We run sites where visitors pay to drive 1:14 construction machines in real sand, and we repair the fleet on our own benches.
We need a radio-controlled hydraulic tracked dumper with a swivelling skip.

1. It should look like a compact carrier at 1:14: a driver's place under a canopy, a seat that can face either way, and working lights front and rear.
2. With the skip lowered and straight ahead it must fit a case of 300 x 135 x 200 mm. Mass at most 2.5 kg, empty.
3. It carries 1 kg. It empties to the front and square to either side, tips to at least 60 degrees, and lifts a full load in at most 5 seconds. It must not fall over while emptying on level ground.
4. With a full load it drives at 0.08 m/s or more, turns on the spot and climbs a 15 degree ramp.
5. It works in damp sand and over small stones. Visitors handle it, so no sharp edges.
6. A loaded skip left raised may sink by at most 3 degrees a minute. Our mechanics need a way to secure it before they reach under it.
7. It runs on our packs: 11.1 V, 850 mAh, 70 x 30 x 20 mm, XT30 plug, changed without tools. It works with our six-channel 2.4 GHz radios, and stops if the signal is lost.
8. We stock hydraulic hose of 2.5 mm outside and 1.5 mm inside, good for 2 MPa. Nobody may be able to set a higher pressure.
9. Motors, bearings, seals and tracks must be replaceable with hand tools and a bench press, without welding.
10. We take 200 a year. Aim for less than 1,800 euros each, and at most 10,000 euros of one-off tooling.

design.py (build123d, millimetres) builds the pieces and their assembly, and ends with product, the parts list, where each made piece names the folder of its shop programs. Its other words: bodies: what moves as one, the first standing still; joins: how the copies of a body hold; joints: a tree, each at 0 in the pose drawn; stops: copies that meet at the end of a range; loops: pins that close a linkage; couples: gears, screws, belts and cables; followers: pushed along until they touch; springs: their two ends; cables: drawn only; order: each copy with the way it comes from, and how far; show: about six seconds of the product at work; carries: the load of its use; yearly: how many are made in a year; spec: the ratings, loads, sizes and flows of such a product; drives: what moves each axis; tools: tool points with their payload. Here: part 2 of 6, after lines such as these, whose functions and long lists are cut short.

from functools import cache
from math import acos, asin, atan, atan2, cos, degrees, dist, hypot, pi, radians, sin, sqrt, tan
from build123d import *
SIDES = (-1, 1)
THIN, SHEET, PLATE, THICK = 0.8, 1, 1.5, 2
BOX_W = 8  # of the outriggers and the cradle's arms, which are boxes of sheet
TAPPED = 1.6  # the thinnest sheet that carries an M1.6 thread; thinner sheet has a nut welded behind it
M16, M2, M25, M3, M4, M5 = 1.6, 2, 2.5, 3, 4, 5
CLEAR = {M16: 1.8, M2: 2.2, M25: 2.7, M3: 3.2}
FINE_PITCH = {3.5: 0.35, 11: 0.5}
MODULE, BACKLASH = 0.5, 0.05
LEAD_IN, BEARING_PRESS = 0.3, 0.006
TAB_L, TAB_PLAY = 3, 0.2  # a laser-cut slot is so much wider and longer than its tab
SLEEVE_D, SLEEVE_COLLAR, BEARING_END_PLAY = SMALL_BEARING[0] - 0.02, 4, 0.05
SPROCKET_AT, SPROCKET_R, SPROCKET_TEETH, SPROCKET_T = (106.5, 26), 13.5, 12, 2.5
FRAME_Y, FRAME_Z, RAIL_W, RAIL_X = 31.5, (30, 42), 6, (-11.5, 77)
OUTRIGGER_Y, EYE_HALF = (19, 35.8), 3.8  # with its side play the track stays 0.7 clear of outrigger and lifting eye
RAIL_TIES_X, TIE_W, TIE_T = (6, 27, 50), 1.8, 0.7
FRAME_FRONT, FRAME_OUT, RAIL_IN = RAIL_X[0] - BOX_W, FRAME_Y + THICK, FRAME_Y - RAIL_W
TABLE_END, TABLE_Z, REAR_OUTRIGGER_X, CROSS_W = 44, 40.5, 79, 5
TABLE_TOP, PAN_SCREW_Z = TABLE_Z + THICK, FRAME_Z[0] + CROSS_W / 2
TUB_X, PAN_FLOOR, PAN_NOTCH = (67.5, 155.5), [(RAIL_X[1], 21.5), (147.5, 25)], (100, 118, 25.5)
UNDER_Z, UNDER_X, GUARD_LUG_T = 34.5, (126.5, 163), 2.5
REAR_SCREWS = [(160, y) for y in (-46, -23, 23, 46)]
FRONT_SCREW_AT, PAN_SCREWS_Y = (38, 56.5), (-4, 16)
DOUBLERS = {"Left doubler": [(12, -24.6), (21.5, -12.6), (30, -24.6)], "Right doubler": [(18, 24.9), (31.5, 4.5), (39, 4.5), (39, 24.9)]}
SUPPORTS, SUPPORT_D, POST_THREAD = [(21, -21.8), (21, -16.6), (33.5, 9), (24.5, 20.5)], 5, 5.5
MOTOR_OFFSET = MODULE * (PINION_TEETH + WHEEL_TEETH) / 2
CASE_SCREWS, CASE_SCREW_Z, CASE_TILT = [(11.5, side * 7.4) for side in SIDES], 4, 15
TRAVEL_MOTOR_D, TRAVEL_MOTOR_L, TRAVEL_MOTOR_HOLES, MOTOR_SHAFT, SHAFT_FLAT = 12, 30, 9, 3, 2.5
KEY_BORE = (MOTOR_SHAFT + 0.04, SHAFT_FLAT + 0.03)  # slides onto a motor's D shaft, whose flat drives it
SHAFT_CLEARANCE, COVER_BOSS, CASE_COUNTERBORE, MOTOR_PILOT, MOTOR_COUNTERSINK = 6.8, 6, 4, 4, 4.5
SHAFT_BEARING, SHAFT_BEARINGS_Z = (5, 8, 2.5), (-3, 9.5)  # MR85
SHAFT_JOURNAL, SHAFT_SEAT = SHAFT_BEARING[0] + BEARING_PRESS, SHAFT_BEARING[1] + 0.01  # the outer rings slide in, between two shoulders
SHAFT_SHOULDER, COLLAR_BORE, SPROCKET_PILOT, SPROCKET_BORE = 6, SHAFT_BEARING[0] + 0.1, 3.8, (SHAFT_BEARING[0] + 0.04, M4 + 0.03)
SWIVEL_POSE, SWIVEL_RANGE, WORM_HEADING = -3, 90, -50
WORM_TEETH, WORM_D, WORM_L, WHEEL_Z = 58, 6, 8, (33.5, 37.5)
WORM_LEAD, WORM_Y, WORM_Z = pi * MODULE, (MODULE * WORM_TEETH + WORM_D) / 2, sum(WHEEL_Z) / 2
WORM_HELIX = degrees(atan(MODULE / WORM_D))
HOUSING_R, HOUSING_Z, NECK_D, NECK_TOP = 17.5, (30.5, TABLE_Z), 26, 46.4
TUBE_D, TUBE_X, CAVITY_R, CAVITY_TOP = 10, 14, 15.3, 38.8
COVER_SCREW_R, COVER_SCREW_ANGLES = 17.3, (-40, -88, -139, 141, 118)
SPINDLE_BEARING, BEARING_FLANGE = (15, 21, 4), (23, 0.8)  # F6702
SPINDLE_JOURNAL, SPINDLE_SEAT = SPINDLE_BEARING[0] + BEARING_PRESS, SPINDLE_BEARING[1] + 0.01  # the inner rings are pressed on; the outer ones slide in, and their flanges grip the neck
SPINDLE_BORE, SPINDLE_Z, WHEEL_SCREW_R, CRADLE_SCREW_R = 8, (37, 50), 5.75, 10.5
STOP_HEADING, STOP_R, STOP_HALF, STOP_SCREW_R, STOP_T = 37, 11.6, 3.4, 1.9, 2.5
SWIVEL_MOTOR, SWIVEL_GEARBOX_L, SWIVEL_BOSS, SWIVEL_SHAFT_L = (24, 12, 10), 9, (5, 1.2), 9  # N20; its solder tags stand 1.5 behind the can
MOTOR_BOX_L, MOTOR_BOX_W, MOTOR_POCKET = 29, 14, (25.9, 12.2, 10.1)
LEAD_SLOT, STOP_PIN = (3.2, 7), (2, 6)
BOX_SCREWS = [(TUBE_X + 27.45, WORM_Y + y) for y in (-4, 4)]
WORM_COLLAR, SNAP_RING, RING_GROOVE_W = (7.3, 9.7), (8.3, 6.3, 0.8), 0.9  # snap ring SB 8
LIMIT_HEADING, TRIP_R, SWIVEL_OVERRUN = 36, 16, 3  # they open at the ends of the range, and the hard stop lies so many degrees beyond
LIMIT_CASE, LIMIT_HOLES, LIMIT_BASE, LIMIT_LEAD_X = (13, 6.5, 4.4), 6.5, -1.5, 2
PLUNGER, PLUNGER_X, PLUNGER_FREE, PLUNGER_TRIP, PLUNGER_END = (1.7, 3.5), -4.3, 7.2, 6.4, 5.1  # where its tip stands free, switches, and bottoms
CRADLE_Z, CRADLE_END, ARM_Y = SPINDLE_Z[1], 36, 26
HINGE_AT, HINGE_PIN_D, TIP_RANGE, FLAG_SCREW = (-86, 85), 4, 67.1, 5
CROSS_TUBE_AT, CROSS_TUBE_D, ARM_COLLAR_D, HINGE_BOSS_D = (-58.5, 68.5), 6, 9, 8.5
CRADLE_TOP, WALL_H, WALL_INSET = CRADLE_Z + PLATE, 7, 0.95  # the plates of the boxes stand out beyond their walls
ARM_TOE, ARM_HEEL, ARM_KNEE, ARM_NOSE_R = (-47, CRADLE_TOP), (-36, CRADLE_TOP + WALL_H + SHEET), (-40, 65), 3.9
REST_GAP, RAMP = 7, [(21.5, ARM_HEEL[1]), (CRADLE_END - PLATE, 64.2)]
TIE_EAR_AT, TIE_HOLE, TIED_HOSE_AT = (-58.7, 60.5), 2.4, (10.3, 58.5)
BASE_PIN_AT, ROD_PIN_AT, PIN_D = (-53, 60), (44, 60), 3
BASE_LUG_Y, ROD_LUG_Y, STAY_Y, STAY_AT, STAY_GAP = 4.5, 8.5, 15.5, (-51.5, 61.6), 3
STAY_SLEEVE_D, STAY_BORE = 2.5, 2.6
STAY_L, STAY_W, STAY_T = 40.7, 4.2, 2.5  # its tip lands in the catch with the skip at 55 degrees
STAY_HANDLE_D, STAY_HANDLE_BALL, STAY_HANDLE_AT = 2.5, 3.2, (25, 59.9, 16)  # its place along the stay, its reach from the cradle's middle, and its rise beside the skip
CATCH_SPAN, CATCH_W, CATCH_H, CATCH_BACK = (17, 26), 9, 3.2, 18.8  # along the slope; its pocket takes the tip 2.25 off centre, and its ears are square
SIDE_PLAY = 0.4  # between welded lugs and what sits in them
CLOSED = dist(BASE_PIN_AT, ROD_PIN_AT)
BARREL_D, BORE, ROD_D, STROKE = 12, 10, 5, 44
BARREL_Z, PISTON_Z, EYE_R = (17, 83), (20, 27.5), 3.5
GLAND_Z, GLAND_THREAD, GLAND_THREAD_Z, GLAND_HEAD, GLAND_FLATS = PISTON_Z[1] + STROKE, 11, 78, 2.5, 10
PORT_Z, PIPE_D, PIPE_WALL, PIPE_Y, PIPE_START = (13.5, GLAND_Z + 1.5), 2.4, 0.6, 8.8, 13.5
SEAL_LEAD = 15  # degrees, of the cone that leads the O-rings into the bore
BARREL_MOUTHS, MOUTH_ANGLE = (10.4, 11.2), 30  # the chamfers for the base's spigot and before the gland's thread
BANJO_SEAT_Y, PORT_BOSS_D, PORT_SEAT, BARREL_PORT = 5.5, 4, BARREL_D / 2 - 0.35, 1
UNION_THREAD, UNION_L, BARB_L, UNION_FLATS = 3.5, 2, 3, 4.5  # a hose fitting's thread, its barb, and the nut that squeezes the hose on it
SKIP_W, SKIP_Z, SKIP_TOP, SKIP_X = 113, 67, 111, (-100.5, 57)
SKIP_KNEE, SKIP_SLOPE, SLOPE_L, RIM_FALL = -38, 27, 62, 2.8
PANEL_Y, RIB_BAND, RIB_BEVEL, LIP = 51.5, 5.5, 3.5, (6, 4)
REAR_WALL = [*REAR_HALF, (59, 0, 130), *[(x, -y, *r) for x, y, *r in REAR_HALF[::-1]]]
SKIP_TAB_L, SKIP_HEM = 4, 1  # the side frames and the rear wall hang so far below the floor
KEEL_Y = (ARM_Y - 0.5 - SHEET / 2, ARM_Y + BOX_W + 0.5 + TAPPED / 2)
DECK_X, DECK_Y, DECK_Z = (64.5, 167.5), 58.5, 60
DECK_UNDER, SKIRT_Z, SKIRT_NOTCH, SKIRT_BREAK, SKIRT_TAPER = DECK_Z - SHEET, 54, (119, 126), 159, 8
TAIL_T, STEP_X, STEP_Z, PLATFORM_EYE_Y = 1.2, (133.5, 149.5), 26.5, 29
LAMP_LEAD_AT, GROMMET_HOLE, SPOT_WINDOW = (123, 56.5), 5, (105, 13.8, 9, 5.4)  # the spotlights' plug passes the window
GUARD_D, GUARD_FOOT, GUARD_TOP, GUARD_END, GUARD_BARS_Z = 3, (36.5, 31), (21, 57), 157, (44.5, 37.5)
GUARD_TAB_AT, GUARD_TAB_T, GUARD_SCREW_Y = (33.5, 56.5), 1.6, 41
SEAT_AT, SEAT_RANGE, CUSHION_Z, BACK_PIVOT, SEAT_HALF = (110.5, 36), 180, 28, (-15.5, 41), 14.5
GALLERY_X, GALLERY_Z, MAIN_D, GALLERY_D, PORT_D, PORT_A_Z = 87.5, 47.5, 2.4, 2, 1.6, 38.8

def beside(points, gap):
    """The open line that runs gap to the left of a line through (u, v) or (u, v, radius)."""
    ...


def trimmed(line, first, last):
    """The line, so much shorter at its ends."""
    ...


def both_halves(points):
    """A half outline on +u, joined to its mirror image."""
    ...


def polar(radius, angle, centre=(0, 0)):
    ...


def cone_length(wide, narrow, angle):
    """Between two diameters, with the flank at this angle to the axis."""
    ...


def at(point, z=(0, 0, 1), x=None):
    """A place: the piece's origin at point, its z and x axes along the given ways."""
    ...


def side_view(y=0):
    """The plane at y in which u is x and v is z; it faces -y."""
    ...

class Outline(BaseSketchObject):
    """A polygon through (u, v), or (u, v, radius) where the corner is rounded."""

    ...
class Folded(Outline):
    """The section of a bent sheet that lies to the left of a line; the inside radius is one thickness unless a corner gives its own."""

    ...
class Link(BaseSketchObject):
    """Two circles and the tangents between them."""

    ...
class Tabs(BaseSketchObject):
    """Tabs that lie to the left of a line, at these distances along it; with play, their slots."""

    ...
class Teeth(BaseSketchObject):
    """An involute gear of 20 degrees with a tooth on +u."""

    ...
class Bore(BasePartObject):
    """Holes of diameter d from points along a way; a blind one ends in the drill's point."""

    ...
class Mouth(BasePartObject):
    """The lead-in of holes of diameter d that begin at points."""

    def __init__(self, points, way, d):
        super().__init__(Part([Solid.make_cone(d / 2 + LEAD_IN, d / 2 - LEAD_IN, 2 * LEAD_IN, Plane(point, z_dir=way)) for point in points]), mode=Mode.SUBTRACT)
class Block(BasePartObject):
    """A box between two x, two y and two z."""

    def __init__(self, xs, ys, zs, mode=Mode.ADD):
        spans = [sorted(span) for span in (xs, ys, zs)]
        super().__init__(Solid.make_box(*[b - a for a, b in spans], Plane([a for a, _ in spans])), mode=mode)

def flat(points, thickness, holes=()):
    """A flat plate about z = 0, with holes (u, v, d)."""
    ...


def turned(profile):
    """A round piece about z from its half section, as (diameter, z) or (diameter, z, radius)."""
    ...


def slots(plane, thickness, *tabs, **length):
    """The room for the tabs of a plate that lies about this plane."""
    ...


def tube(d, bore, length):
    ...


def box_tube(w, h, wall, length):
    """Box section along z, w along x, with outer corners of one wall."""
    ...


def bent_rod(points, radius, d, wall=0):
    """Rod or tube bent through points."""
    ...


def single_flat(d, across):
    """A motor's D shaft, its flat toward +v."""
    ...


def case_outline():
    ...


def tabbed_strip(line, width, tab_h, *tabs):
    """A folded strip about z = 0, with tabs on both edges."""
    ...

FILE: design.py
def make_lifting_eye():
    return flat(both_halves([(EYE_HALF, 0), (EYE_HALF, 6.8, 3.7)]), SHEET, [(0, 3.2, 4.6)])


def in_housing(x, y):
    """A point of the swivel housing's frame in the vehicle's."""
    return polar(hypot(x, y), degrees(atan2(y, x)) + WORM_HEADING)


def make_swivel_table():
    half = [(FRAME_FRONT, 18.9), (RAIL_X[0] + 0.1, 18.9), (RAIL_X[0] + 0.1, RAIL_IN)]
    holes = [(0, 0, NECK_D + 0.2), *[(*polar(COVER_SCREW_R, a), M16) for a in COVER_SCREW_ANGLES], *[(*p, CLEAR[M2]) for p in SUPPORTS], *[(*in_housing(*p), CLEAR[M16]) for p in BOX_SCREWS],
             *[(*p, M2) for p in LIMIT_SCREWS]]
    notches = [(x + u * (TIE_W / 2 + 0.3), v - RAIL_IN) for x in RAIL_TIES_X[1::-1] for u, v in ((1, 0), (1, 1.5), (-1, 1.5), (-1, 0))]  # for the cable ties
    return flat([*half, (41, RAIL_IN), (41, -4), (TABLE_END + 2.5, -11, 2), (TABLE_END + 2.5, -19, 2), (TABLE_END - 3, -RAIL_IN), *notches, *[(x, -y) for x, y in half[::-1]]], THICK, holes)


def make_left_doubler():
    return flat([(*p, 1) for p in DOUBLERS["Left doubler"]], SHEET, [(*p, CLEAR[M2]) for p in SUPPORTS[:2]])


def make_right_doubler():
    return flat([(*p, 1) for p in DOUBLERS["Right doubler"]], SHEET, [(*p, CLEAR[M2]) for p in SUPPORTS[2:]])


def make_anti_tip_post():
    top = CRADLE_Z - SIDE_PLAY - TABLE_TOP
    return turned([(M2, 0), (SUPPORT_D, 0), (SUPPORT_D, top - 0.6), (SUPPORT_D - 1.2, top), (0, top), (0, POST_THREAD + 0.3), (M2, POST_THREAD)])


def make_side_plate():
    drive = Location(SPROCKET_AT, 180 - CASE_TILT)
    with BuildPart() as plate:
        with BuildSketch():
            Outline([(TUB_X[0], DECK_UNDER), (TUB_X[0], FRAME_Z[0], 2), *[(*p, 2) for p in PAN_FLOOR], (TUB_X[1], FRAME_Z[0] - 2.5), (TUB_X[1], DECK_UNDER),
                     *[(SEAT_AT[0] + u, DECK_UNDER - v) for u, v in ((7, 0), (5, 4), (-5, 4), (-7, 0))]])
            with Locations(drive):
                add(case_outline())
                Circle(5.7, mode=Mode.SUBTRACT)
                with Locations((MOTOR_OFFSET, 0)):
                    Circle(TRAVEL_MOTOR_D / 2 + 0.3, mode=Mode.SUBTRACT)
                with Locations(*CASE_SCREWS):
                    Circle(M2 / 2, mode=Mode.SUBTRACT)
            with Locations((LAMP_LEAD_AT[0], DECK_UNDER)):  # the rear lamp's lead comes down into this notch with the platform
                SlotCenterToCenter(2 * (DECK_UNDER - LAMP_LEAD_AT[1]), GROMMET_HOLE, rotation=90, mode=Mode.SUBTRACT)
        extrude(amount=THICK / 2, both=True)
    return plate.part


def make_platform_lug():
    return flat([(FRAME_Y, 48), (FRAME_OUT + 1, 48), (42, SKIRT_Z), (42, DECK_UNDER), (FRAME_Y, DECK_UNDER)], THICK, [(*FRONT_SCREW_AT, M2)])


UNDER_PLATE = [(UNDER_X[0], FRAME_OUT), (UNDER_X[1], FRAME_OUT), (UNDER_X[1], DECK_Y - 2.2, 1), (UNDER_X[0], DECK_Y - 2.2, 1)]


def make_left_under_plate():
    return flat([(x, -y, *r) for x, y, *r in UNDER_PLATE], SHEET, [(*REAR_SCREWS[0], CLEAR[M25])])


def make_right_under_plate():
    notch = [(STEP_X[1] + 0.5, DECK_Y - 2.2), (STEP_X[1] + 0.5, DECK_Y - 7.5, 1), (STEP_X[0] - 0.5, DECK_Y - 7.5, 1), (STEP_X[0] - 0.5, DECK_Y - 2.2)]
    return flat([*UNDER_PLATE[:3], *notch, UNDER_PLATE[3]], SHEET, [(*REAR_SCREWS[3], CLEAR[M25]), (149, 47.3, 3), (155, 47.3, 3)])


def make_guard_lug():
    return flat([(FRAME_OUT, 27.5), (43.5, 27.5, 2), (43.5, UNDER_Z), (FRAME_OUT, UNDER_Z)], GUARD_LUG_T, [(GUARD_SCREW_Y, GUARD_FOOT[1], M16)])


def make_belly_pan():
    half, front = FRAME_Y - 0.5, RAIL_X[1]
    with BuildPart() as pan:
        with BuildSketch(Plane.XZ):
            Folded([(front, UNDER_Z + SHEET), *PAN_FLOOR, (154, UNDER_Z), (UNDER_X[1], UNDER_Z)], SHEET)
        extrude(amount=half, both=True)
        with BuildSketch(Plane.XY.offset(PAN_FLOOR[0][1])):
            for side in SIDES:
                Outline([(PAN_NOTCH[0], side * FRAME_OUT), (PAN_NOTCH[0], side * PAN_NOTCH[2], 1.5), (PAN_NOTCH[1], side * PAN_NOTCH[2], 1.5), (PAN_NOTCH[1], side * FRAME_OUT)])
        extrude(amount=5, mode=Mode.SUBTRACT)
        Bore([(front, y, PAN_SCREW_Z) for y in PAN_SCREWS_Y], (1, 0, 0), CLEAR[M2], SHEET)
        Bore([(x, y, UNDER_Z) for x, y in REAR_SCREWS[1:3]], (0, 0, 1), CLEAR[M25], SHEET)
    return pan.part


# ---------------------------------------------------------------- Swivel

COVER_SCREWS = [polar(COVER_SCREW_R, angle - WORM_HEADING) for angle in COVER_SCREW_ANGLES]
STOP_AT = polar(STOP_R, STOP_HEADING - WORM_HEADING)
STOP_SCREWS = [polar(STOP_SCREW_R, STOP_HEADING - WORM_HEADING + angle, STOP_AT) for angle in (0, 120, 240)]
STOP_PIN_ANGLE = SWIVEL_RANGE + SWIVEL_OVERRUN + 2 * degrees(atan((STOP_HALF + 1) / sqrt(4 * STOP_R ** 2 - (STOP_HALF + 1) ** 2)))
WHEEL_SCREWS = [polar(WHEEL_SCREW_R, angle) for angle in (60, 180, 300)]
CRADLE_SCREWS = [polar(CRADLE_SCREW_R, angle) for angle in (45, 135, 225, 315)]
WORM_END = WORM_COLLAR[1] + SHAFT_BEARING[2]
RING_X = WORM_END + BEARING_END_PLAY
LIMIT_SWITCHES = [Pos(0, 0, TABLE_TOP + LIMIT_CASE[2] / 2) * Rot(turn, 0, 0) * Rot(0, 0, LIMIT_HEADING) * Pos(TRIP_R - PLUNGER_X, -PLUNGER_TRIP - M2 / 2, 0) for turn in (180, 0)]
LIMIT_SCREWS = [tuple((place * Pos(side * LIMIT_HOLES / 2, 0, 0)).position)[:2] for place in LIMIT_SWITCHES for side in SIDES]
TRIP_SCREWS = [polar(TRIP_R, side * (LIMIT_HEADING + SWIVEL_RANGE)) for side in SIDES]  # they hang from the cradle, and press the plungers


def housing_outline():
    with BuildSketch() as sketch:
        Circle(HOUSING_R)
        with Locations(*COVER_SCREWS):
            Circle(2.1)
        fillet([v for v in sketch.vertices() if abs(v.Y) > 0.01 and abs(hypot(v.X, v.Y) - HOUSING_R) < 0.01], 1.5)
    return sketch.sketch_local


def make_swivel_housing():
    low, high = HOUSING_Z
    with BuildPart() as housing:
        extrude(Plane.XY.offset(low) * housing_outline(), high - low)
        with BuildSketch(Plane.YZ):
            Outline([(10, low), (WORM_Y + TUBE_D / 2, low, TUBE_D / 2), (WORM_Y + TUBE_D / 2, high), (10, high)])
        extrude(amount=TUBE_X, both=True)
        with BuildSketch(Plane.XY.offset(high)):
            Circle(NECK_D / 2)
        extrude(amount=NECK_TOP - high)
        Bore([(0, 0, low)], (0, 0, 1), 2 * CAVITY_R, CAVITY_TOP - low)
        Bore([(0, 0, low)], (0, 0, 1), SPINDLE_SEAT, NECK_TOP - low)
        # the worm's bearings lie between a shoulder and a snap ring
        mouth = [(TUBE_X, WORM_Y, WORM_Z)]
        Bore(mouth, (-1, 0, 0), SHAFT_SEAT, TUBE_X + WORM_END)
        Bore(mouth, (-1, 0, 0), SHAFT_CLEARANCE, TUBE_X + WORM_END + 0.7)
        Bore([(RING_X, WORM_Y, WORM_Z)], (1, 0, 0), SNAP_RING[0], RING_GROOVE_W)
        Mouth(mouth, (-1, 0, 0), SHAFT_SEAT)
        Bore([(x, y, low) for x, y in COVER_SCREWS], (0, 0, 1), CLEAR[M16], high - low)
    return housing.part


def make_swivel_cover():
    with BuildPart() as cover:
        extrude(housing_outline(), -THICK)
        Bore([(0, 0, 0)], (0, 0, -1), SPINDLE_BORE + 0.5, THICK)
        Bore([(x, y, 0) for x, y in COVER_SCREWS + STOP_SCREWS], (0, 0, -1), CLEAR[M16], THICK)
    return cover.part


def make_stop_block():
    with BuildPart() as block:
        with BuildSketch():
            Circle(STOP_HALF)
            with PolarLocations(STOP_SCREW_R, 3):
                Circle(M16 / 2, mode=Mode.SUBTRACT)
        extrude(amount=STOP_T)
    return block.part


WORM_ROOT, WORM_TIP, WORM_GAP = WORM_D - 2.5 * MODULE, WORM_D + 2 * MODULE, WORM_LEAD / 2 + 0.02
# The motor's shaft plugs into a socket: round at its mouth, then a D, then room for the broach's chips
SOCKET_MOUTH_D, WORM_SOCKET = MOTOR_SHAFT + 0.2, (TUBE_X - SWIVEL_SHAFT_L - 0.2, TUBE_X - SWIVEL_SHAFT_L + 3.3)
SOCKET_PILOT, PILOT_AT, PILOT_DEPTH = 2.4, (0, (KEY_BORE[1] - KEY_BORE[0]) / 2, WORM_END), WORM_END - WORM_SOCKET[0] + 1


@cache
def make_worm_blank():
    journal, neck = SHAFT_JOURNAL, WORM_ROOT - 0.15
    half = [(WORM_TIP, WORM_L / 2), (neck, WORM_L / 2), (neck, WORM_COLLAR[0]), (SHAFT_SHOULDER, WORM_COLLAR[0]), (SHAFT_SHOULDER, WORM_COLLAR[1]), (journal, WORM_COLLAR[1]),
            (journal, WORM_END - LEAD_IN), (journal - 2 * LEAD_IN, WORM_END)]
    return turned([(0, -WORM_END), *[(d, -z) for d, z in half[::-1]], *half, (SOCKET_MOUTH_D, WORM_END), (SOCKET_MOUTH_D, WORM_SOCKET[1]), (0, WORM_SOCKET[1])])


def make_worm():
    flank = lambda d: WORM_GAP / 2 + (d - WORM_D) / 2 * tan(radians(20))
    with BuildPart() as groove:
        with BuildLine():
            Helix(WORM_LEAD, WORM_LEAD, WORM_D / 2)
        with BuildSketch(Plane.XZ):
            Outline([(d / 2, side * flank(d)) for d, side in ((WORM_ROOT, -1), (WORM_TIP + 0.3, -1), (WORM_TIP + 0.3, 1), (WORM_ROOT, 1))])
        sweep(is_frenet=True)
    with BuildPart() as worm:
        add(make_worm_blank())
        for turn in range(-3, 3):
            with Locations((0, 0, turn * WORM_LEAD)):
                add(groove.part, mode=Mode.SUBTRACT)
        Bore([PILOT_AT], (0, 0, -1), SOCKET_PILOT, PILOT_DEPTH, blind=True)
        extrude(Plane.XY.offset(WORM_SOCKET[0]) * single_flat(*KEY_BORE), WORM_SOCKET[1] - WORM_SOCKET[0], mode=Mode.SUBTRACT)
    return worm.part


STOP_PINS = [polar(STOP_R, STOP_HEADING + side * STOP_PIN_ANGLE) for side in SIDES]


@cache
def make_worm_wheel_blank():
    tip, hub = MODULE * (WORM_TEETH + 2), CAVITY_TOP - BEARING_FLANGE[1]
    return turned([(SPINDLE_BORE, WHEEL_Z[0]), (tip, WHEEL_Z[0]), (tip, WHEEL_Z[1]), (17, WHEEL_Z[1]), (17, hub), (SPINDLE_BEARING[0] + 0.05, hub),
                   (SPINDLE_BEARING[0] + 0.05, SPINDLE_Z[0]), (SPINDLE_BORE, SPINDLE_Z[0])])


def make_worm_wheel():
    width = WHEEL_Z[1] - WHEEL_Z[0]
    twist = degrees(width * tan(radians(WORM_HELIX)) / (MODULE * WORM_TEETH / 2))
    with BuildPart() as wheel:
        with BuildSketch(Plane.XY.offset(WHEEL_Z[0])):
            Teeth(WORM_TEETH, rotation=-twist / 2)
        with BuildSketch(Plane.XY.offset(WHEEL_Z[1])):
            Teeth(WORM_TEETH, rotation=twist / 2)
        loft(ruled=True)
        Bore([(0, 0, WHEEL_Z[0])], (0, 0, 1), 20, width)
        add(make_worm_wheel_blank() & Pos(0, 0, WORM_Z) * Solid.make_cylinder(10, 10, Plane.XY.offset(-5)))
        Bore([(x, y, WHEEL_Z[0]) for x, y in WHEEL_SCREWS], (0, 0, 1), CLEAR[M16], width)
        Bore([(x, y, WHEEL_Z[0]) for x, y in STOP_PINS], (0, 0, 1), STOP_PIN[0], width)
    return wheel.part


@cache
def make_spindle_blank():
    (low, high), seat, shoulder = SPINDLE_Z, SPINDLE_JOURNAL, NECK_TOP + BEARING_FLANGE[1]
    return turned([(SPINDLE_BORE + 0.6, low), (seat - 0.6, low), (seat, low + LEAD_IN), (seat, shoulder), (17, shoulder), (17, shoulder + 0.3), (NECK_D, shoulder + 0.3),
                   (NECK_D, high), (SPINDLE_BORE + 2, high), (SPINDLE_BORE, high - 1), (SPINDLE_BORE, low + LEAD_IN)])


def make_spindle():
    with BuildPart() as spindle:
        add(make_spindle_blank())
        Bore([(x, y, SPINDLE_Z[0]) for x, y in WHEEL_SCREWS], (0, 0, 1), M16, 4, blind=True)
        Bore([(x, y, SPINDLE_Z[1]) for x, y in CRADLE_SCREWS], (0, 0, -1), M2, 2.6)
    return spindle.part


GUIDE_BORE, GUIDE_Z, GUIDE_FLANGE = 6.2, (28.2, 49), (10.5, 30.7, 31.7)


def make_hose_guide():
    """It lines the spindle; its flange lies loose between the cover and the wheel's screws."""
    d, (low, high), (flange, under, over) = SPINDLE_BORE - 0.1, GUIDE_Z, GUIDE_FLANGE
    return turned([(GUIDE_BORE, low + 0.5), (GUIDE_BORE + 1, low), (d, low), (d, under), (flange, under), (flange, over), (d, over), (d, high), (GUIDE_BORE + 1, high), (GUIDE_BORE, high - 0.5)])


def make_motor_box():
    (length, width, depth), end = MOTOR_POCKET, TUBE_X + MOTOR_BOX_L
    with BuildPart() as box:
        with BuildSketch(Plane.XY.offset(TABLE_Z)):  # one corner is rounded for the rail
            Outline([(TUBE_X, WORM_Y - MOTOR_BOX_W / 2), (end, WORM_Y - MOTOR_BOX_W / 2, 2), (end, WORM_Y + MOTOR_BOX_W / 2), (TUBE_X, WORM_Y + MOTOR_BOX_W / 2)])
        extrude(amount=-depth - SHEET)
        with BuildSketch(Plane.XY.offset(TABLE_Z)):
            Outline([(TUBE_X, WORM_Y - width / 2), (TUBE_X + length, WORM_Y - width / 2, 1.6), (TUBE_X + length, WORM_Y + width / 2, 1.6), (TUBE_X, WORM_Y + width / 2)])
        extrude(amount=-depth, mode=Mode.SUBTRACT)
        Block((TUBE_X + length, end), (WORM_Y - LEAD_SLOT[0] / 2, WORM_Y + LEAD_SLOT[0] / 2), (TABLE_Z - LEAD_SLOT[1], TABLE_Z), mode=Mode.SUBTRACT)
        Bore([(x, y, TABLE_Z) for x, y in BOX_SCREWS], (0, 0, -1), M16, 5, blind=True)
    return box.part


# ---------------------------------------------------------------- Cradle and cylinder

# Seen from above: the right side's outer and inner edge, the walls that stand inside them, and the legs that have tabs
OUTER_EDGE = [(CRADLE_END, 14), (22, 25), (-22, 25), (ARM_HEEL[0], ARM_Y + BOX_W)]
INNER_EDGE = [(ARM_TOE[0], ARM_Y), (-25, 13), (-14, 13), (-8, 18), (22, 18)]

OUTER_WALL, INNER_WALL = trimmed(beside(OUTER_EDGE, WALL_INSET), 1.3, 1.1), trimmed(beside(INNER_EDGE, WALL_INSET), 1.6, 0)
OUTER_WALL_TABS, INNER_WALL_TABS = [(OUTER_WALL[1:3], [8, 36])], [(INNER_WALL[:2], [13]), (INNER_WALL[3:], [7, 24])]
REST_TAB = 4


def toward_boss(point, side):
    """Where a strip that runs from this point toward the arm's nose ends against the hinge boss."""
    reach = dist(point, HINGE_AT)
    way = degrees(atan2(HINGE_AT[1] - point[1], HINGE_AT[0] - point[0]) + side * asin(ARM_NOSE_R / reach))
    return polar(sqrt(reach ** 2 - ARM_NOSE_R ** 2) - sqrt((HINGE_BOSS_D / 2 + 0.05) ** 2 - (ARM_NOSE_R - SHEET) ** 2), way, point)


# Seen from the side: the strips that close an arm, and its cheeks' tabs
ARM_BACK, ARM_SOLE = [ARM_HEEL, ARM_KNEE, toward_boss(ARM_KNEE, -1)], [toward_boss(ARM_TOE, 1), ARM_TOE]
ARM_BACK_TABS, ARM_SOLE_TABS, ARM_FOOT_TABS = (ARM_BACK[1:], [8, 36], SHEET), (ARM_SOLE, [14.5, 17.5, 36.5, 39.5], SHEET), ([(ARM_HEEL[0], CRADLE_TOP), ARM_TOE], [5], PLATE)
SOLE_TAB_L, CHEEK_OFFSET = 1.8, BOX_W / 2 - WALL_INSET - SHEET / 2
ARMS_Y = [side * (ARM_Y + BOX_W / 2) for side in SIDES]
CHEEKS_Y = [y + side * CHEEK_OFFSET for y in ARMS_Y for side in SIDES]


def wall_slots():
    with BuildSketch() as sketch:
        for row in OUTER_WALL_TABS + INNER_WALL_TABS:
            Tabs(*row, SHEET, play=TAB_PLAY)
    return sketch.sketch_local


def make_cradle_base():
    half = [(CRADLE_END - PLATE - TAB_PLAY / 2, REST_TAB + TAB_PLAY / 2), (CRADLE_END, REST_TAB + TAB_PLAY / 2), *OUTER_EDGE, (ARM_TOE[0], ARM_Y + BOX_W), *INNER_EDGE[:2], (-17, 13, 3)]
    with BuildPart() as base:
        add(flat(half + [(x, -y, *r) for x, y, *r in half[::-1]], PLATE, [(0, 0, SPINDLE_BORE + 4), *[(*p, CLEAR[M2]) for p in CRADLE_SCREWS + TRIP_SCREWS]]))
        for turn in (Pos(), Rot(180, 0, 0)):
            extrude(turn * wall_slots(), PLATE, both=True, mode=Mode.SUBTRACT)
        with Locations((0, 0, -CRADLE_Z - PLATE / 2)):
            for y in CHEEKS_Y:
                add(slots(side_view(y), SHEET, *ARM_FOOT_TABS), mode=Mode.SUBTRACT)
    return base.part


def make_cradle_side():
    """The top plate of the side's box."""
    with BuildPart() as plate:
        add(flat([*OUTER_EDGE[1:], (ARM_HEEL[0], ARM_Y), *INNER_EDGE], SHEET))
        extrude(wall_slots(), SHEET, both=True, mode=Mode.SUBTRACT)
    return plate.part


def make_outer_wall():
    return tabbed_strip(OUTER_WALL, WALL_H, SHEET, *OUTER_WALL_TABS)


def make_inner_wall():
    return tabbed_strip(INNER_WALL, WALL_H, SHEET, *INNER_WALL_TABS)


def make_cradle_arm():
    """One of the two cheeks of the arm's box."""
    (heel, knee, top), (nose, toe) = beside(ARM_BACK, SHEET), beside(ARM_SOLE, SHEET)
    with BuildPart() as cheek:
        with BuildSketch():
            Outline([(ARM_HEEL[0], CRADLE_TOP), (ARM_HEEL[0], CRADLE_TOP + WALL_H), heel, (*knee, SHEET), top, HINGE_AT, nose, toe, (toe[0], CRADLE_TOP)])
            Tabs(*ARM_BACK_TABS)
            Tabs(*ARM_SOLE_TABS, SOLE_TAB_L)
            Tabs(*ARM_FOOT_TABS)
            for point, d in ((HINGE_AT, HINGE_BOSS_D + 0.05), (CROSS_TUBE_AT, CROSS_TUBE_D + TAB_PLAY)):
                with Locations(point):
                    Circle(d / 2, mode=Mode.SUBTRACT)
        extrude(amount=SHEET / 2, both=True)
    return cheek.part


def arm_strip(line, tabs, length):
    with BuildPart() as strip:
        with BuildSketch():
            Folded(line, SHEET)
        extrude(amount=BOX_W / 2, both=True)
        for side in SIDES:
            add(slots(Plane.XY.offset(side * CHEEK_OFFSET), SHEET, *tabs, length=length), mode=Mode.SUBTRACT)
    return strip.part


def make_arm_back():
    return arm_strip(ARM_BACK, ARM_BACK_TABS, TAB_L)


def make_arm_sole():
    return arm_strip(ARM_SOLE, ARM_SOLE_TABS, SOLE_TAB_L)


def make_hinge_boss():
    return tube(HINGE_BOSS_D, HINGE_PIN_D, BOX_W)


def make_arm_collar():
    return tube(ARM_COLLAR_D, CROSS_TUBE_D + TAB_PLAY, SHEET)


def make_cross_tube():
    return tube(CROSS_TUBE_D, CROSS_TUBE_D - 2, 2 * (ARM_Y + BOX_W + 0.4))


def link(centre, radius, hole, thickness):
    """A lug that hangs on the cross tube and reaches to a pin."""
    with BuildPart() as lug:
        with BuildSketch():
            Link(CROSS_TUBE_AT, CROSS_TUBE_D / 2 + 1.2, centre, radius)
            for point, d in ((CROSS_TUBE_AT, CROSS_TUBE_D + 0.15), (centre, hole)):
                with Locations(point):
                    Circle(d / 2, mode=Mode.SUBTRACT)
        extrude(amount=thickness / 2, both=True)
    return lug.part


def make_base_lug():
    """Its ear takes the tie of a hose."""
    with BuildPart() as lug:
        with BuildSketch():
            Link(TIE_EAR_AT, TIE_HOLE / 2 + PLATE, BASE_PIN_AT, TIE_HOLE / 2 + PLATE)
        extrude(amount=PLATE / 2, both=True)
        add(link(BASE_PIN_AT, EYE_R, PIN_D, PLATE))
        for point, d in ((TIE_EAR_AT, TIE_HOLE), (BASE_PIN_AT, PIN_D)):
            Bore([(*point, -PLATE)], (0, 0, 1), d, 2 * PLATE)
    return lug.part


def make_inner_stay_lug():
    return link(STAY_AT, 2.4, M16, THICK)


def make_outer_stay_lug():
    return link(STAY_AT, 2.4, CLEAR[M16], SHEET)


def make_stay():
    """A prop for work under the raised skip: swung past upright, it leans on the cross tube."""
    with BuildPart() as stay:
        with BuildSketch():
            Link((0, 0), STAY_W / 2, (STAY_L, 0), STAY_W / 2)
            Circle(STAY_BORE / 2, mode=Mode.SUBTRACT)
        extrude(amount=STAY_T / 2, both=True)
    return stay.part


def make_stay_handle():
    """It passes under the keels; its end, melted to a ball, stands up beside the skip."""
    along, out, rise = STAY_HANDLE_AT
    path = [(along, 0, -STAY_T / 2), (along, 0, STAY_Y - out), (along, rise, STAY_Y - out)]
    with BuildPart() as handle:
        add(bent_rod(path, 4, STAY_HANDLE_D))
        with Locations(path[-1]):
            Sphere(STAY_HANDLE_BALL / 2)
    return handle.part


def make_stay_sleeve():
    """The screw clamps it between the lugs, and the stay turns on it."""
    return tube(STAY_SLEEVE_D, CLEAR[M16], STAY_GAP)


def make_skip_rest():
    top = SKIP_Z - 0.1
    return flat(both_halves([(REST_TAB, CRADLE_Z), (REST_TAB, CRADLE_TOP), (14, CRADLE_TOP), (14, top, 0.5), (REST_GAP, top, 0.5), (REST_GAP, CRADLE_TOP + 4, 1)]), PLATE)


def make_rest_ramp():
    # It slopes from the side's top plate up to the skip rest; the cylinder swings up between the two ramps
    length = dist(*RAMP)
    return flat([(0, 13), (0, OUTER_EDGE[1][1]), (length, 14), (length, REST_GAP), (6, REST_GAP), (6, 13)], SHEET)


PIN_SHANK = PIN_D - 0.03


def pivot_pin(grip):
    """A headed pin with the groove of a 2.3 E-clip."""
    d, groove = PIN_SHANK, grip + SIDE_PLAY
    return turned([(0, -1), (4.6, -1), (5, -0.8), (5, 0), (d, 0), (d, groove), (2.3, groove), (2.3, groove + 0.65), (d, groove + 0.65), (d, groove + 1.3), (d - 0.6, groove + 1.6), (0, groove + 1.6)])


def make_base_pin():
    return pivot_pin(2 * (BASE_LUG_Y + PLATE))


def make_rod_pin():
    return pivot_pin(2 * (ROD_LUG_Y + PLATE))


ROD_EYE_W, BASE_EYE_W, ROD_SPACER_D = 4, 2 * BASE_LUG_Y - 1.5 * SIDE_PLAY, 6.5
ROD_EYE_NECK, BASE_EYE_NECK, EYE_CORNER, PORT_FLAT_END = 4.2, 10, 3, BARREL_Z[0] - 0.5


def make_rod_spacer():
    return tube(ROD_SPACER_D, CLEAR[M3], ROD_LUG_Y - ROD_EYE_W / 2 - SIDE_PLAY)


@cache
def make_cylinder_base_blank():
    return turned([(0, -EYE_R), (BARREL_D, -EYE_R), (BARREL_D, BARREL_Z[0]), (BORE - 0.1, BARREL_Z[0]), (BORE - 0.1, PISTON_Z[0] - LEAD_IN), (BORE - 0.7, PISTON_Z[0]),
                   (7, PISTON_Z[0]), (7, PISTON_Z[0] - 1), (GALLERY_D, PISTON_Z[0] - 1), (GALLERY_D, PORT_Z[0] - 1), (0, PORT_Z[0] - 1.4)])


def eye_waste(width, neck):
    """What the mill takes from a round bar to leave an eye at the origin, its pin along y."""
    with BuildPart() as waste:
        Block((-BARREL_D, BARREL_D), (-BARREL_D, BARREL_D), (-BARREL_D, neck))
        with BuildSketch(Plane.XZ):
            Outline(both_halves([(EYE_R, -EYE_R, EYE_CORNER), (EYE_R, neck)]))
            Circle(PIN_D / 2, mode=Mode.SUBTRACT)
        extrude(amount=width / 2, both=True, mode=Mode.SUBTRACT)
    return waste.part


def make_cylinder_base():
    with BuildPart() as base:
        add(make_cylinder_base_blank())
        add(eye_waste(BASE_EYE_W, BASE_EYE_NECK), mode=Mode.SUBTRACT)
        Block((-BARREL_D, BARREL_D), (BANJO_SEAT_Y, BARREL_D), (BASE_EYE_NECK, PORT_FLAT_END), mode=Mode.SUBTRACT)
        Bore([(0, BANJO_SEAT_Y, PORT_Z[0])], (0, -1, 0), M3, BANJO_SEAT_Y + 1, blind=True)
    return base.part


@cache
def make_barrel_blank():
    """The seals of piston and gland pass inside the thread's core, and a cone squeezes them into the bore."""
    length, thread = [z - BARREL_Z[0] for z in (BARREL_Z[1], GLAND_THREAD_Z)]
    core, (foot, head) = GLAND_THREAD - FINE_PITCH[GLAND_THREAD], BARREL_MOUTHS
    return turned([(BORE, cone_length(foot, BORE, MOUTH_ANGLE)), (foot, 0), (BARREL_D, 0), (BARREL_D, length), (head, length), (GLAND_THREAD, length - cone_length(head, GLAND_THREAD, MOUTH_ANGLE)),
                   (GLAND_THREAD, thread), (core, thread), (BORE, thread - cone_length(core, BORE, SEAL_LEAD))])


def make_barrel():
    """Bore and thread are finished after the base and the port boss are welded on."""
    port = PORT_Z[1] - BARREL_Z[0]
    with BuildPart() as barrel:
        add(make_barrel_blank())
        Bore([(0, -PORT_SEAT, port)], (0, -1, 0), PORT_BOSS_D + 0.1, BARREL_D)
        Bore([(0, 0, port)], (0, -1, 0), BARREL_PORT, BARREL_D)
    return barrel.part


@cache
def make_port_boss_blank():
    top = PIPE_Y + 2.4
    return turned([(1.5, PORT_SEAT), (PORT_BOSS_D, PORT_SEAT), (PORT_BOSS_D, top - 0.3), (PORT_BOSS_D - 0.6, top), (0, top), (0, PIPE_Y + 1), (1.5, PIPE_Y + 0.7)])


def make_port_boss():
    """Its z is the distance from the cylinder's axis; it stands in a spot face of the barrel."""
    with BuildPart() as boss:
        add(make_port_boss_blank())
        Bore([(PORT_BOSS_D / 2, 0, PIPE_Y)], (-1, 0, 0), PIPE_D + 0.1, PORT_BOSS_D / 2, blind=True)
    return boss.part


PIPE_BORE = PIPE_D - 2 * PIPE_WALL


def barb(tip):
    """The half section of a barb for hose of 1.5 bore, from its tip at this z toward +z."""
    return [(PIPE_BORE, tip), (1.85, tip), (2.1, tip + 1.2), (2.1, tip + 1.5), (1.85, tip + 1.5), (1.85, tip + BARB_L)]


def union_tail():
    """The half section of barb and thread, which point to -z from a shoulder at z = 0."""
    return [*barb(-UNION_L - BARB_L), (UNION_THREAD - 0.6, -UNION_L), (UNION_THREAD, LEAD_IN - UNION_L), (UNION_THREAD, 0)]


PIPE_END_L, PIPE_SOCKET, PIPE_RELIEF = 3.5, 2, 1


def make_pipe_end():
    """Its collar is welded to the cylinder's base, and holds the feed pipe."""
    collar, floor = 2 * PIPE_Y - BARREL_D, PIPE_END_L - PIPE_SOCKET
    return turned([*union_tail(), (2.9, 0), (2.9, PIPE_RELIEF), (collar, PIPE_RELIEF), (collar, PIPE_END_L), (PIPE_D + 0.1, PIPE_END_L), (PIPE_D + 0.1, floor), (PIPE_BORE, floor)])


PIPE_Z = (PIPE_START + PIPE_END_L - PIPE_SOCKET, PORT_Z[1] - 0.9)


def make_feed_pipe():
    return tube(PIPE_D, PIPE_BORE, PIPE_Z[1] - PIPE_Z[0])


ROD_GUIDE, ROD_SEAL_SEAT, BORE_SEAL_SEAT, SEAL_GROOVE = ROD_D + 0.05, ROD_D + 1.7, BORE - 1.7, 1.4
GLAND_NOSE, ROD_SEAL_Z, GLAND_SEAL_Z, PISTON_SEAL_Z = GLAND_Z + 2.6, BARREL_Z[1] - 2.6, GLAND_Z + 4.4, sum(PISTON_Z) / 2
GLAND_THREAD_SPAN, GLAND_FLATS_Z, GLAND_TOP = (GLAND_THREAD_Z + 1, BARREL_Z[1] - 1), BARREL_Z[1] + 0.5, BARREL_Z[1] + GLAND_HEAD


def seal_groove(d, floor, z):
    return [(d, z - SEAL_GROOVE / 2), (floor, z - SEAL_GROOVE / 2), (floor, z + SEAL_GROOVE / 2), (d, z + SEAL_GROOVE / 2)]


@cache
def make_gland_blank():
    pilot, (start, end), relief = BORE - 0.05, GLAND_THREAD_SPAN, GLAND_THREAD - 0.8
    return turned([(ROD_GUIDE, GLAND_Z), (8, GLAND_Z), (8, GLAND_NOSE), (pilot - 2 * LEAD_IN, GLAND_NOSE), (pilot, GLAND_NOSE + LEAD_IN), *seal_groove(pilot, BORE_SEAL_SEAT, GLAND_SEAL_Z),
                   (pilot, start - 0.5), (GLAND_THREAD, start), (GLAND_THREAD, end), (relief, end), (relief, BARREL_Z[1]), (BARREL_D, BARREL_Z[1]), (BARREL_D, GLAND_TOP - 0.5), (BARREL_D - 1, GLAND_TOP),
                   (ROD_GUIDE, GLAND_TOP), *seal_groove(ROD_GUIDE, ROD_SEAL_SEAT, ROD_SEAL_Z)[::-1]])


def make_gland():
    """Screwed into the barrel by two spanner flats; its nose leaves the rod side's port open."""
    with BuildPart() as gland:
        add(make_gland_blank())
        for side in SIDES:
            Block((-BARREL_D, BARREL_D), (side * GLAND_FLATS / 2, side * BARREL_D), (GLAND_FLATS_Z, GLAND_TOP), mode=Mode.SUBTRACT)
    return gland.part


PISTON_HOLE = 6.1


def make_piston():
    """Its thread is blind, so that no oil passes along it; its foot clears the end of the reamed bore."""
    (low, high), d = PISTON_Z, BORE - 0.06
    return turned([(0, low), (d - 0.6, low), (d - 0.6, low + 0.8), (d, low + 1.3), *seal_groove(d, BORE_SEAL_SEAT, PISTON_SEAL_Z), (d, high - LEAD_IN), (d - 0.6, high), (M3, high),
                   (M3, high - PISTON_HOLE), (0, high - PISTON_HOLE - 0.45)])


ROD_Z, STUD_L = (PISTON_Z[1], CLOSED - 11), 4.5


def make_rod():
    end = [(ROD_D, 0.4), (ROD_D - 0.5, 0), (2.3, 0), (2.3, -1.1), (M3, -1.1), (M3, 0.4 - STUD_L), (2.2, -STUD_L), (0, -STUD_L)]
    return turned([(d, ROD_Z[0] + z) for d, z in end] + [(d, ROD_Z[1] - z) for d, z in end[::-1]])


@cache
def make_rod_eye_blank():
    """Its z runs from the pin toward the rod."""
    end = CLOSED - ROD_Z[1]
    return turned([(0, -EYE_R), (2 * EYE_R, -EYE_R), (2 * EYE_R, end - 0.5), (2 * EYE_R - 1, end), (M3, end), (M3, end - 6.5), (0, end - 7)])


def make_rod_eye():
    with BuildPart() as eye:
        add(make_rod_eye_blank())
        add(eye_waste(ROD_EYE_W, ROD_EYE_NECK), mode=Mode.SUBTRACT)
    return eye.part


# ---------------------------------------------------------------- Skip

def on_slope(along, above=0):
    """(x, z) up the skip's sloping front from its knee, and above the floor's underside."""
    return polar(above, 90 - SKIP_SLOPE, polar(along, 180 - SKIP_SLOPE, (SKIP_KNEE, SKIP_Z)))


def under_rim(x, below=0):
    return x, SKIP_TOP - THIN - below - (SKIP_X[1] - x) * tan(radians(RIM_FALL))


def meeting(a, b, c, d):
    """Where the line ab meets the line cd."""
    ab, cd = Vector(b) - Vector(a), Vector(d) - Vector(c)
    return tuple(Vector(a) + ab * ((Vector(c) - Vector(a)).cross(cd).Z / ab.cross(cd).Z))[:2]


def pocket(band, rear):
    """The corners of the side's sunken field: top rear, tip, knee, bottom rear."""
    top, slope, low = [under_rim(x, band - THIN) for x in (rear, 0)], [on_slope(s, band) for s in (0, 10)], [(x, SKIP_Z + band) for x in (rear, 0)]
    return [top[0], meeting(*top, *slope), meeting(*slope, *low), low[0]]


REAR_INSIDE = beside(REAR_WALL, -THIN)
FRAME_IN, FRAME_END = SKIP_W / 2 - THIN, REAR_INSIDE[0][0]
PANEL_END = meeting(REAR_INSIDE[0], REAR_INSIDE[1][:2], (0, PANEL_Y), (1, PANEL_Y))[0] - 0.2
RIM_PLANE = at((SKIP_X[1], 0, SKIP_TOP - THIN), (-sin(radians(RIM_FALL)), 0, cos(radians(RIM_FALL))), (cos(radians(RIM_FALL)), 0, sin(radians(RIM_FALL))))
SLOPE_WAY, SLOPE_UP = Vector(-cos(radians(SKIP_SLOPE)), 0, sin(radians(SKIP_SLOPE))), Vector(sin(radians(SKIP_SLOPE)), 0, cos(radians(SKIP_SLOPE)))
LIP_END = on_slope(SLOPE_L + LIP[0], THIN)
# Seen from the side: the undersides of floor and rim, and where tabs pass through them
FLOOR_FLAT, FLOOR_SLOPE, RIM_LINE = [(SKIP_KNEE, SKIP_Z), (SKIP_X[1], SKIP_Z)], [on_slope(SLOPE_L), (SKIP_KNEE, SKIP_Z)], [under_rim(x) for x in SKIP_X]
FLOOR_TABS, KEEL_TABS = [(FLOOR_FLAT, [12, 44], THIN), (FLOOR_SLOPE, [20, 47], THIN)], [(FLOOR_FLAT, [15], THIN), (FLOOR_SLOPE, [8], THIN)]
PANEL_FOOT_TABS, ROD_LUG_TABS = (FLOOR_FLAT, [20, 52], THIN), (FLOOR_FLAT, [ROD_PIN_AT[0] + 1 - SKIP_KNEE], THIN)
PANEL_TOP_TABS, FRAME_TOP_TABS = (RIM_LINE, [30, 70, 110], THIN), (RIM_LINE, [15, 50, 90], THIN)


def rear_wall_tabs(play=0):
    """Seen from above: they stand on the wall's four flat stretches."""
    with BuildSketch() as sketch:
        for k, place in ((0, 6), (1, 18.6)):
            Tabs(REAR_WALL[::-1][k:k + 2], [place], THIN, play=play)
        mirror(about=Plane.XZ)
    return sketch.sketch_local


def tabbed(points, thickness, tabs, holes=()):
    """A flat plate of the skip, with its rows of tabs."""
    with BuildPart() as plate:
        add(flat(points, thickness, holes))
        with BuildSketch():
            for row in tabs:
                Tabs(*row, SKIP_TAB_L)
        extrude(amount=thickness / 2, both=True)
    return plate.part


def make_skip_floor():
    with BuildPart() as floor:
        with BuildSketch(Plane.XZ):
            Folded([on_slope(SLOPE_L), (SKIP_KNEE, SKIP_Z), (SKIP_X[1], SKIP_Z)], THIN)
        extrude(amount=FRAME_IN, both=True)
        with BuildSketch(Plane.XY.offset(SKIP_Z)):
            Outline([(SKIP_X[0], FRAME_IN), (REAR_INSIDE[0][0], FRAME_IN), *REAR_INSIDE[1:-1], (REAR_INSIDE[0][0], -FRAME_IN), (SKIP_X[0], -FRAME_IN)])
        extrude(amount=SKIP_TOP, mode=Mode.INTERSECT)
        with BuildSketch(Plane.XZ):
            for row in FLOOR_TABS:
                Tabs(*row, SKIP_TAB_L)
        extrude(amount=SKIP_W / 2, both=True)
        for side in SIDES:
            for y, thickness, row in ((PANEL_Y - THIN / 2, THIN, PANEL_FOOT_TABS), (ROD_LUG_Y + PLATE / 2, PLATE, ROD_LUG_TABS)):
                add(slots(side_view(side * y), thickness, *row, length=SKIP_TAB_L), mode=Mode.SUBTRACT)
            for y, thickness in zip(KEEL_Y, (SHEET, TAPPED)):  # longer, as a keel's two tabs go in aslant
                for row in KEEL_TABS:
                    add(slots(side_view(side * y), thickness, *row, length=SKIP_TAB_L + 2 * TAB_PLAY), mode=Mode.SUBTRACT)
    return floor.part


def make_skip_rear_wall():
    outer, inner = pocket(RIB_BAND, FRAME_END), pocket(RIB_BAND + RIB_BEVEL, PANEL_END)
    chord = Vector(PANEL_END - FRAME_END, PANEL_Y + 0.3 - FRAME_IN)
    with BuildPart() as wall:
        with BuildSketch(Plane.XY.offset(SKIP_Z - SKIP_HEM)):
            Folded(REAR_WALL[::-1], THIN)
        extrude(amount=SKIP_TOP - SKIP_Z + SKIP_HEM)
        split(bisect_by=Plane(RIM_PLANE).offset(-0.03), keep=Keep.BOTTOM)
        extrude(Plane.XY.offset(SKIP_TOP) * rear_wall_tabs(), -RIB_BAND)
        split(bisect_by=Plane(RIM_PLANE).offset(THIN), keep=Keep.BOTTOM)
        for side in SIDES:  # the sunken fields run out through the wall
            way = Vector(chord.X, side * chord.Y).normalized()
            with BuildSketch(Plane((FRAME_END, side * FRAME_IN, 0), x_dir=way, z_dir=way.cross(Vector(0, 0, 1)))):
                Outline([(-1, outer[0][1]), (chord.length, inner[0][1], 0.5), (chord.length, inner[3][1], 0.5), (-1, outer[3][1])])
            extrude(amount=3, both=True, mode=Mode.SUBTRACT)
    return wall.part


def make_skip_rim():
    """Flat, with its origin at the rear."""
    inner = beside(REAR_WALL, -RIB_BAND)
    corner = meeting(inner[0], inner[1][:2], (0, PANEL_Y - THIN), (1, PANEL_Y - THIN))
    inside = [(SKIP_X[0], PANEL_Y - THIN), corner, (*inner[1][:2], 30), *inner[2:-2], (*inner[-2][:2], 30), (corner[0], -corner[1]), (SKIP_X[0], THIN - PANEL_Y)]
    with BuildPart() as rim:
        add(flat([(x - SKIP_X[1], *rest) for x, *rest in [(SKIP_X[0], SKIP_W / 2), *REAR_WALL, (SKIP_X[0], -SKIP_W / 2), *inside[::-1]]], THIN))
        with BuildSketch():
            with Locations((-SKIP_X[1], 0)):
                add(rear_wall_tabs(TAB_PLAY))
            for y, (line, places, _) in ((PANEL_Y, PANEL_TOP_TABS), (SKIP_W / 2, FRAME_TOP_TABS)):
                with Locations(*[(place - dist(*line), side * (y - THIN / 2)) for place in places for side in SIDES]):
                    Rectangle(SKIP_TAB_L + TAB_PLAY, THIN + TAB_PLAY)
        extrude(amount=THIN, both=True, mode=Mode.SUBTRACT)
    return rim.part


def make_skip_panel():
    knee = meeting(on_slope(0, THIN), on_slope(10, THIN), (0, SKIP_Z + THIN), (1, SKIP_Z + THIN))
    return tabbed([(PANEL_END, SKIP_Z + THIN), (*knee, 1), LIP_END, (SKIP_X[0], LIP_END[1] + 0.6), under_rim(SKIP_X[0]), under_rim(PANEL_END)], THIN, [PANEL_FOOT_TABS, PANEL_TOP_TABS])


def make_skip_frame():
    lip = [on_slope(SLOPE_L - 1, -SKIP_HEM), on_slope(SLOPE_L, THIN - LIP[1]), (*on_slope(SLOPE_L + LIP[0], THIN - LIP[1]), 1)]
    knee, rear = beside([FLOOR_SLOPE[0], FLOOR_SLOPE[1], (FRAME_END, SKIP_Z)], -SKIP_HEM)[1:]
    with BuildPart() as frame:
        add(tabbed([rear, (*knee, 2 * THIN + SKIP_HEM), *lip, under_rim(SKIP_X[0]), under_rim(FRAME_END), *pocket(RIB_BAND, FRAME_END)], THIN, [FRAME_TOP_TABS]))
        for row in FLOOR_TABS:
            add(slots(Plane.XY, THIN, *row, length=SKIP_TAB_L), mode=Mode.SUBTRACT)
    return frame.part


def bevel_corners(k, side=1):
    """The four corners of the face that leads from edge k of the frame down to the panel."""
    lift = THIN * RIB_BEVEL / hypot(RIB_BEVEL, FRAME_IN - PANEL_Y) + 0.05
    outer, inner = pocket(RIB_BAND, FRAME_END - 0.4), pocket(RIB_BAND + RIB_BEVEL, PANEL_END - 1.2)
    return [Vector(x, side * y, z) for (x, z), y in ((outer[k], FRAME_IN), (outer[k + 1], FRAME_IN), (inner[k + 1], PANEL_Y + lift), (inner[k], PANEL_Y + lift))]


def bevel_plane(k, side=1):
    """The middle plane of that strip."""
    a, b, _, d = bevel_corners(k, side)
    normal = (b - a).cross(d - a).normalized()
    return Plane(a - normal * (THIN / 2 if normal.Y * side > 0 else -THIN / 2), x_dir=b - a, z_dir=normal)


def bevel(k):
    return flat([tuple(bevel_plane(k).to_local_coords(p))[:2] for p in bevel_corners(k)], THIN)


def make_top_bevel():
    return bevel(0)


def make_slope_bevel():
    return bevel(1)


def make_bottom_bevel():
    return bevel(2)


def make_skip_lip():
    return box_tube(*LIP, THIN, 2 * FRAME_IN)


def make_rail_cap():
    return flat(both_halves([((FRAME_IN - PANEL_Y) / 2, 0), ((FRAME_IN - PANEL_Y) / 2, under_rim(SKIP_X[0])[1] - LIP_END[1] - 0.2)]), THIN)


FLAG_SCREW_AT = polar(FLAG_SCREW, -SKIP_SLOPE + 12, HINGE_AT)


def keel(thickness, holes):
    """A rib under the floor that carries the hinge."""
    return tabbed([(-18, SKIP_Z), (SKIP_KNEE, SKIP_Z), on_slope(SLOPE_L - 0.1), (*on_slope(SLOPE_L - 0.1, -3.5), 1), (*on_slope(54, -12.2), 4), (*on_slope(44, -9), 4), (*on_slope(36, -3), 4),
                   (SKIP_KNEE - 0.7, SKIP_Z - 3, 3), (-21, SKIP_Z - 3)], thickness, KEEL_TABS, [(*HINGE_AT, HINGE_PIN_D), *holes])


def make_inner_keel():
    return keel(SHEET, [])


def make_outer_keel():
    return keel(TAPPED, [(*FLAG_SCREW_AT, M16)])  # thicker than the inner one, to carry the flag's thread


def make_centre_rib():
    return flat(both_halves([(4.2, 0), (4.2, SLOPE_L - 16.2)]), SHEET)


def make_cross_rib():
    return flat(both_halves([(KEEL_Y[0] - SHEET / 2, 0), (KEEL_Y[0] - SHEET / 2, 8)]), SHEET)


def make_stay_catch():
    """Its y runs up the skip's slope, and its z away from the floor."""
    (low, high), half = CATCH_SPAN, CATCH_W / 2
    with BuildPart() as catch:
        Block((-half, half), (low, high), (0, CATCH_H))
        with BuildSketch(Plane.XY.offset(SHEET)):
            Outline(both_halves([(half - SHEET, CATCH_BACK, 1.5), (half - SHEET, high)]))
        extrude(amount=CATCH_H, mode=Mode.SUBTRACT)
    return catch.part


def make_rod_lug():
    x, z = ROD_PIN_AT
    return tabbed([(x - 7, SKIP_Z), (x - 3.6, z - 3.6, 3.4), (x + 3.6, z - 3.6, 3.4), (x + 9, SKIP_Z)], PLATE, [ROD_LUG_TABS], [(x, z, PIN_D)])


def make_hinge_pin():
    d, length = HINGE_PIN_D - 0.03, KEEL_Y[1] - KEEL_Y[0] + (SHEET + TAPPED) / 2 + 0.5
    return turned([(0, THIN), (2.9, THIN), (2.9, 0), (d, 0), (d, LEAD_IN - length), (d - 2 * LEAD_IN, -length), (0, -length)])


def make_pin_flag():
    with BuildPart() as flag:
        with BuildSketch():
            Link((0, 0), 3.4, (FLAG_SCREW, 0), 1.9)
            Circle(1.5, mode=Mode.SUBTRACT)
            with Locations((FLAG_SCREW, 0)):
                Circle(CLEAR[M16] / 2, mode=Mode.SUBTRACT)
        extrude(amount=THIN)
    return flag.part


# ---------------------------------------------------------------- Platform and guard

DECK_CORNER = DECK_Y - (DECK_X[1] - SKIRT_BREAK) * tan(radians(SKIRT_TAPER))
DECK_EDGE = [(DECK_X[0], DECK_Y), (SKIRT_BREAK, DECK_Y), (DECK_X[1], DECK_CORNER)]
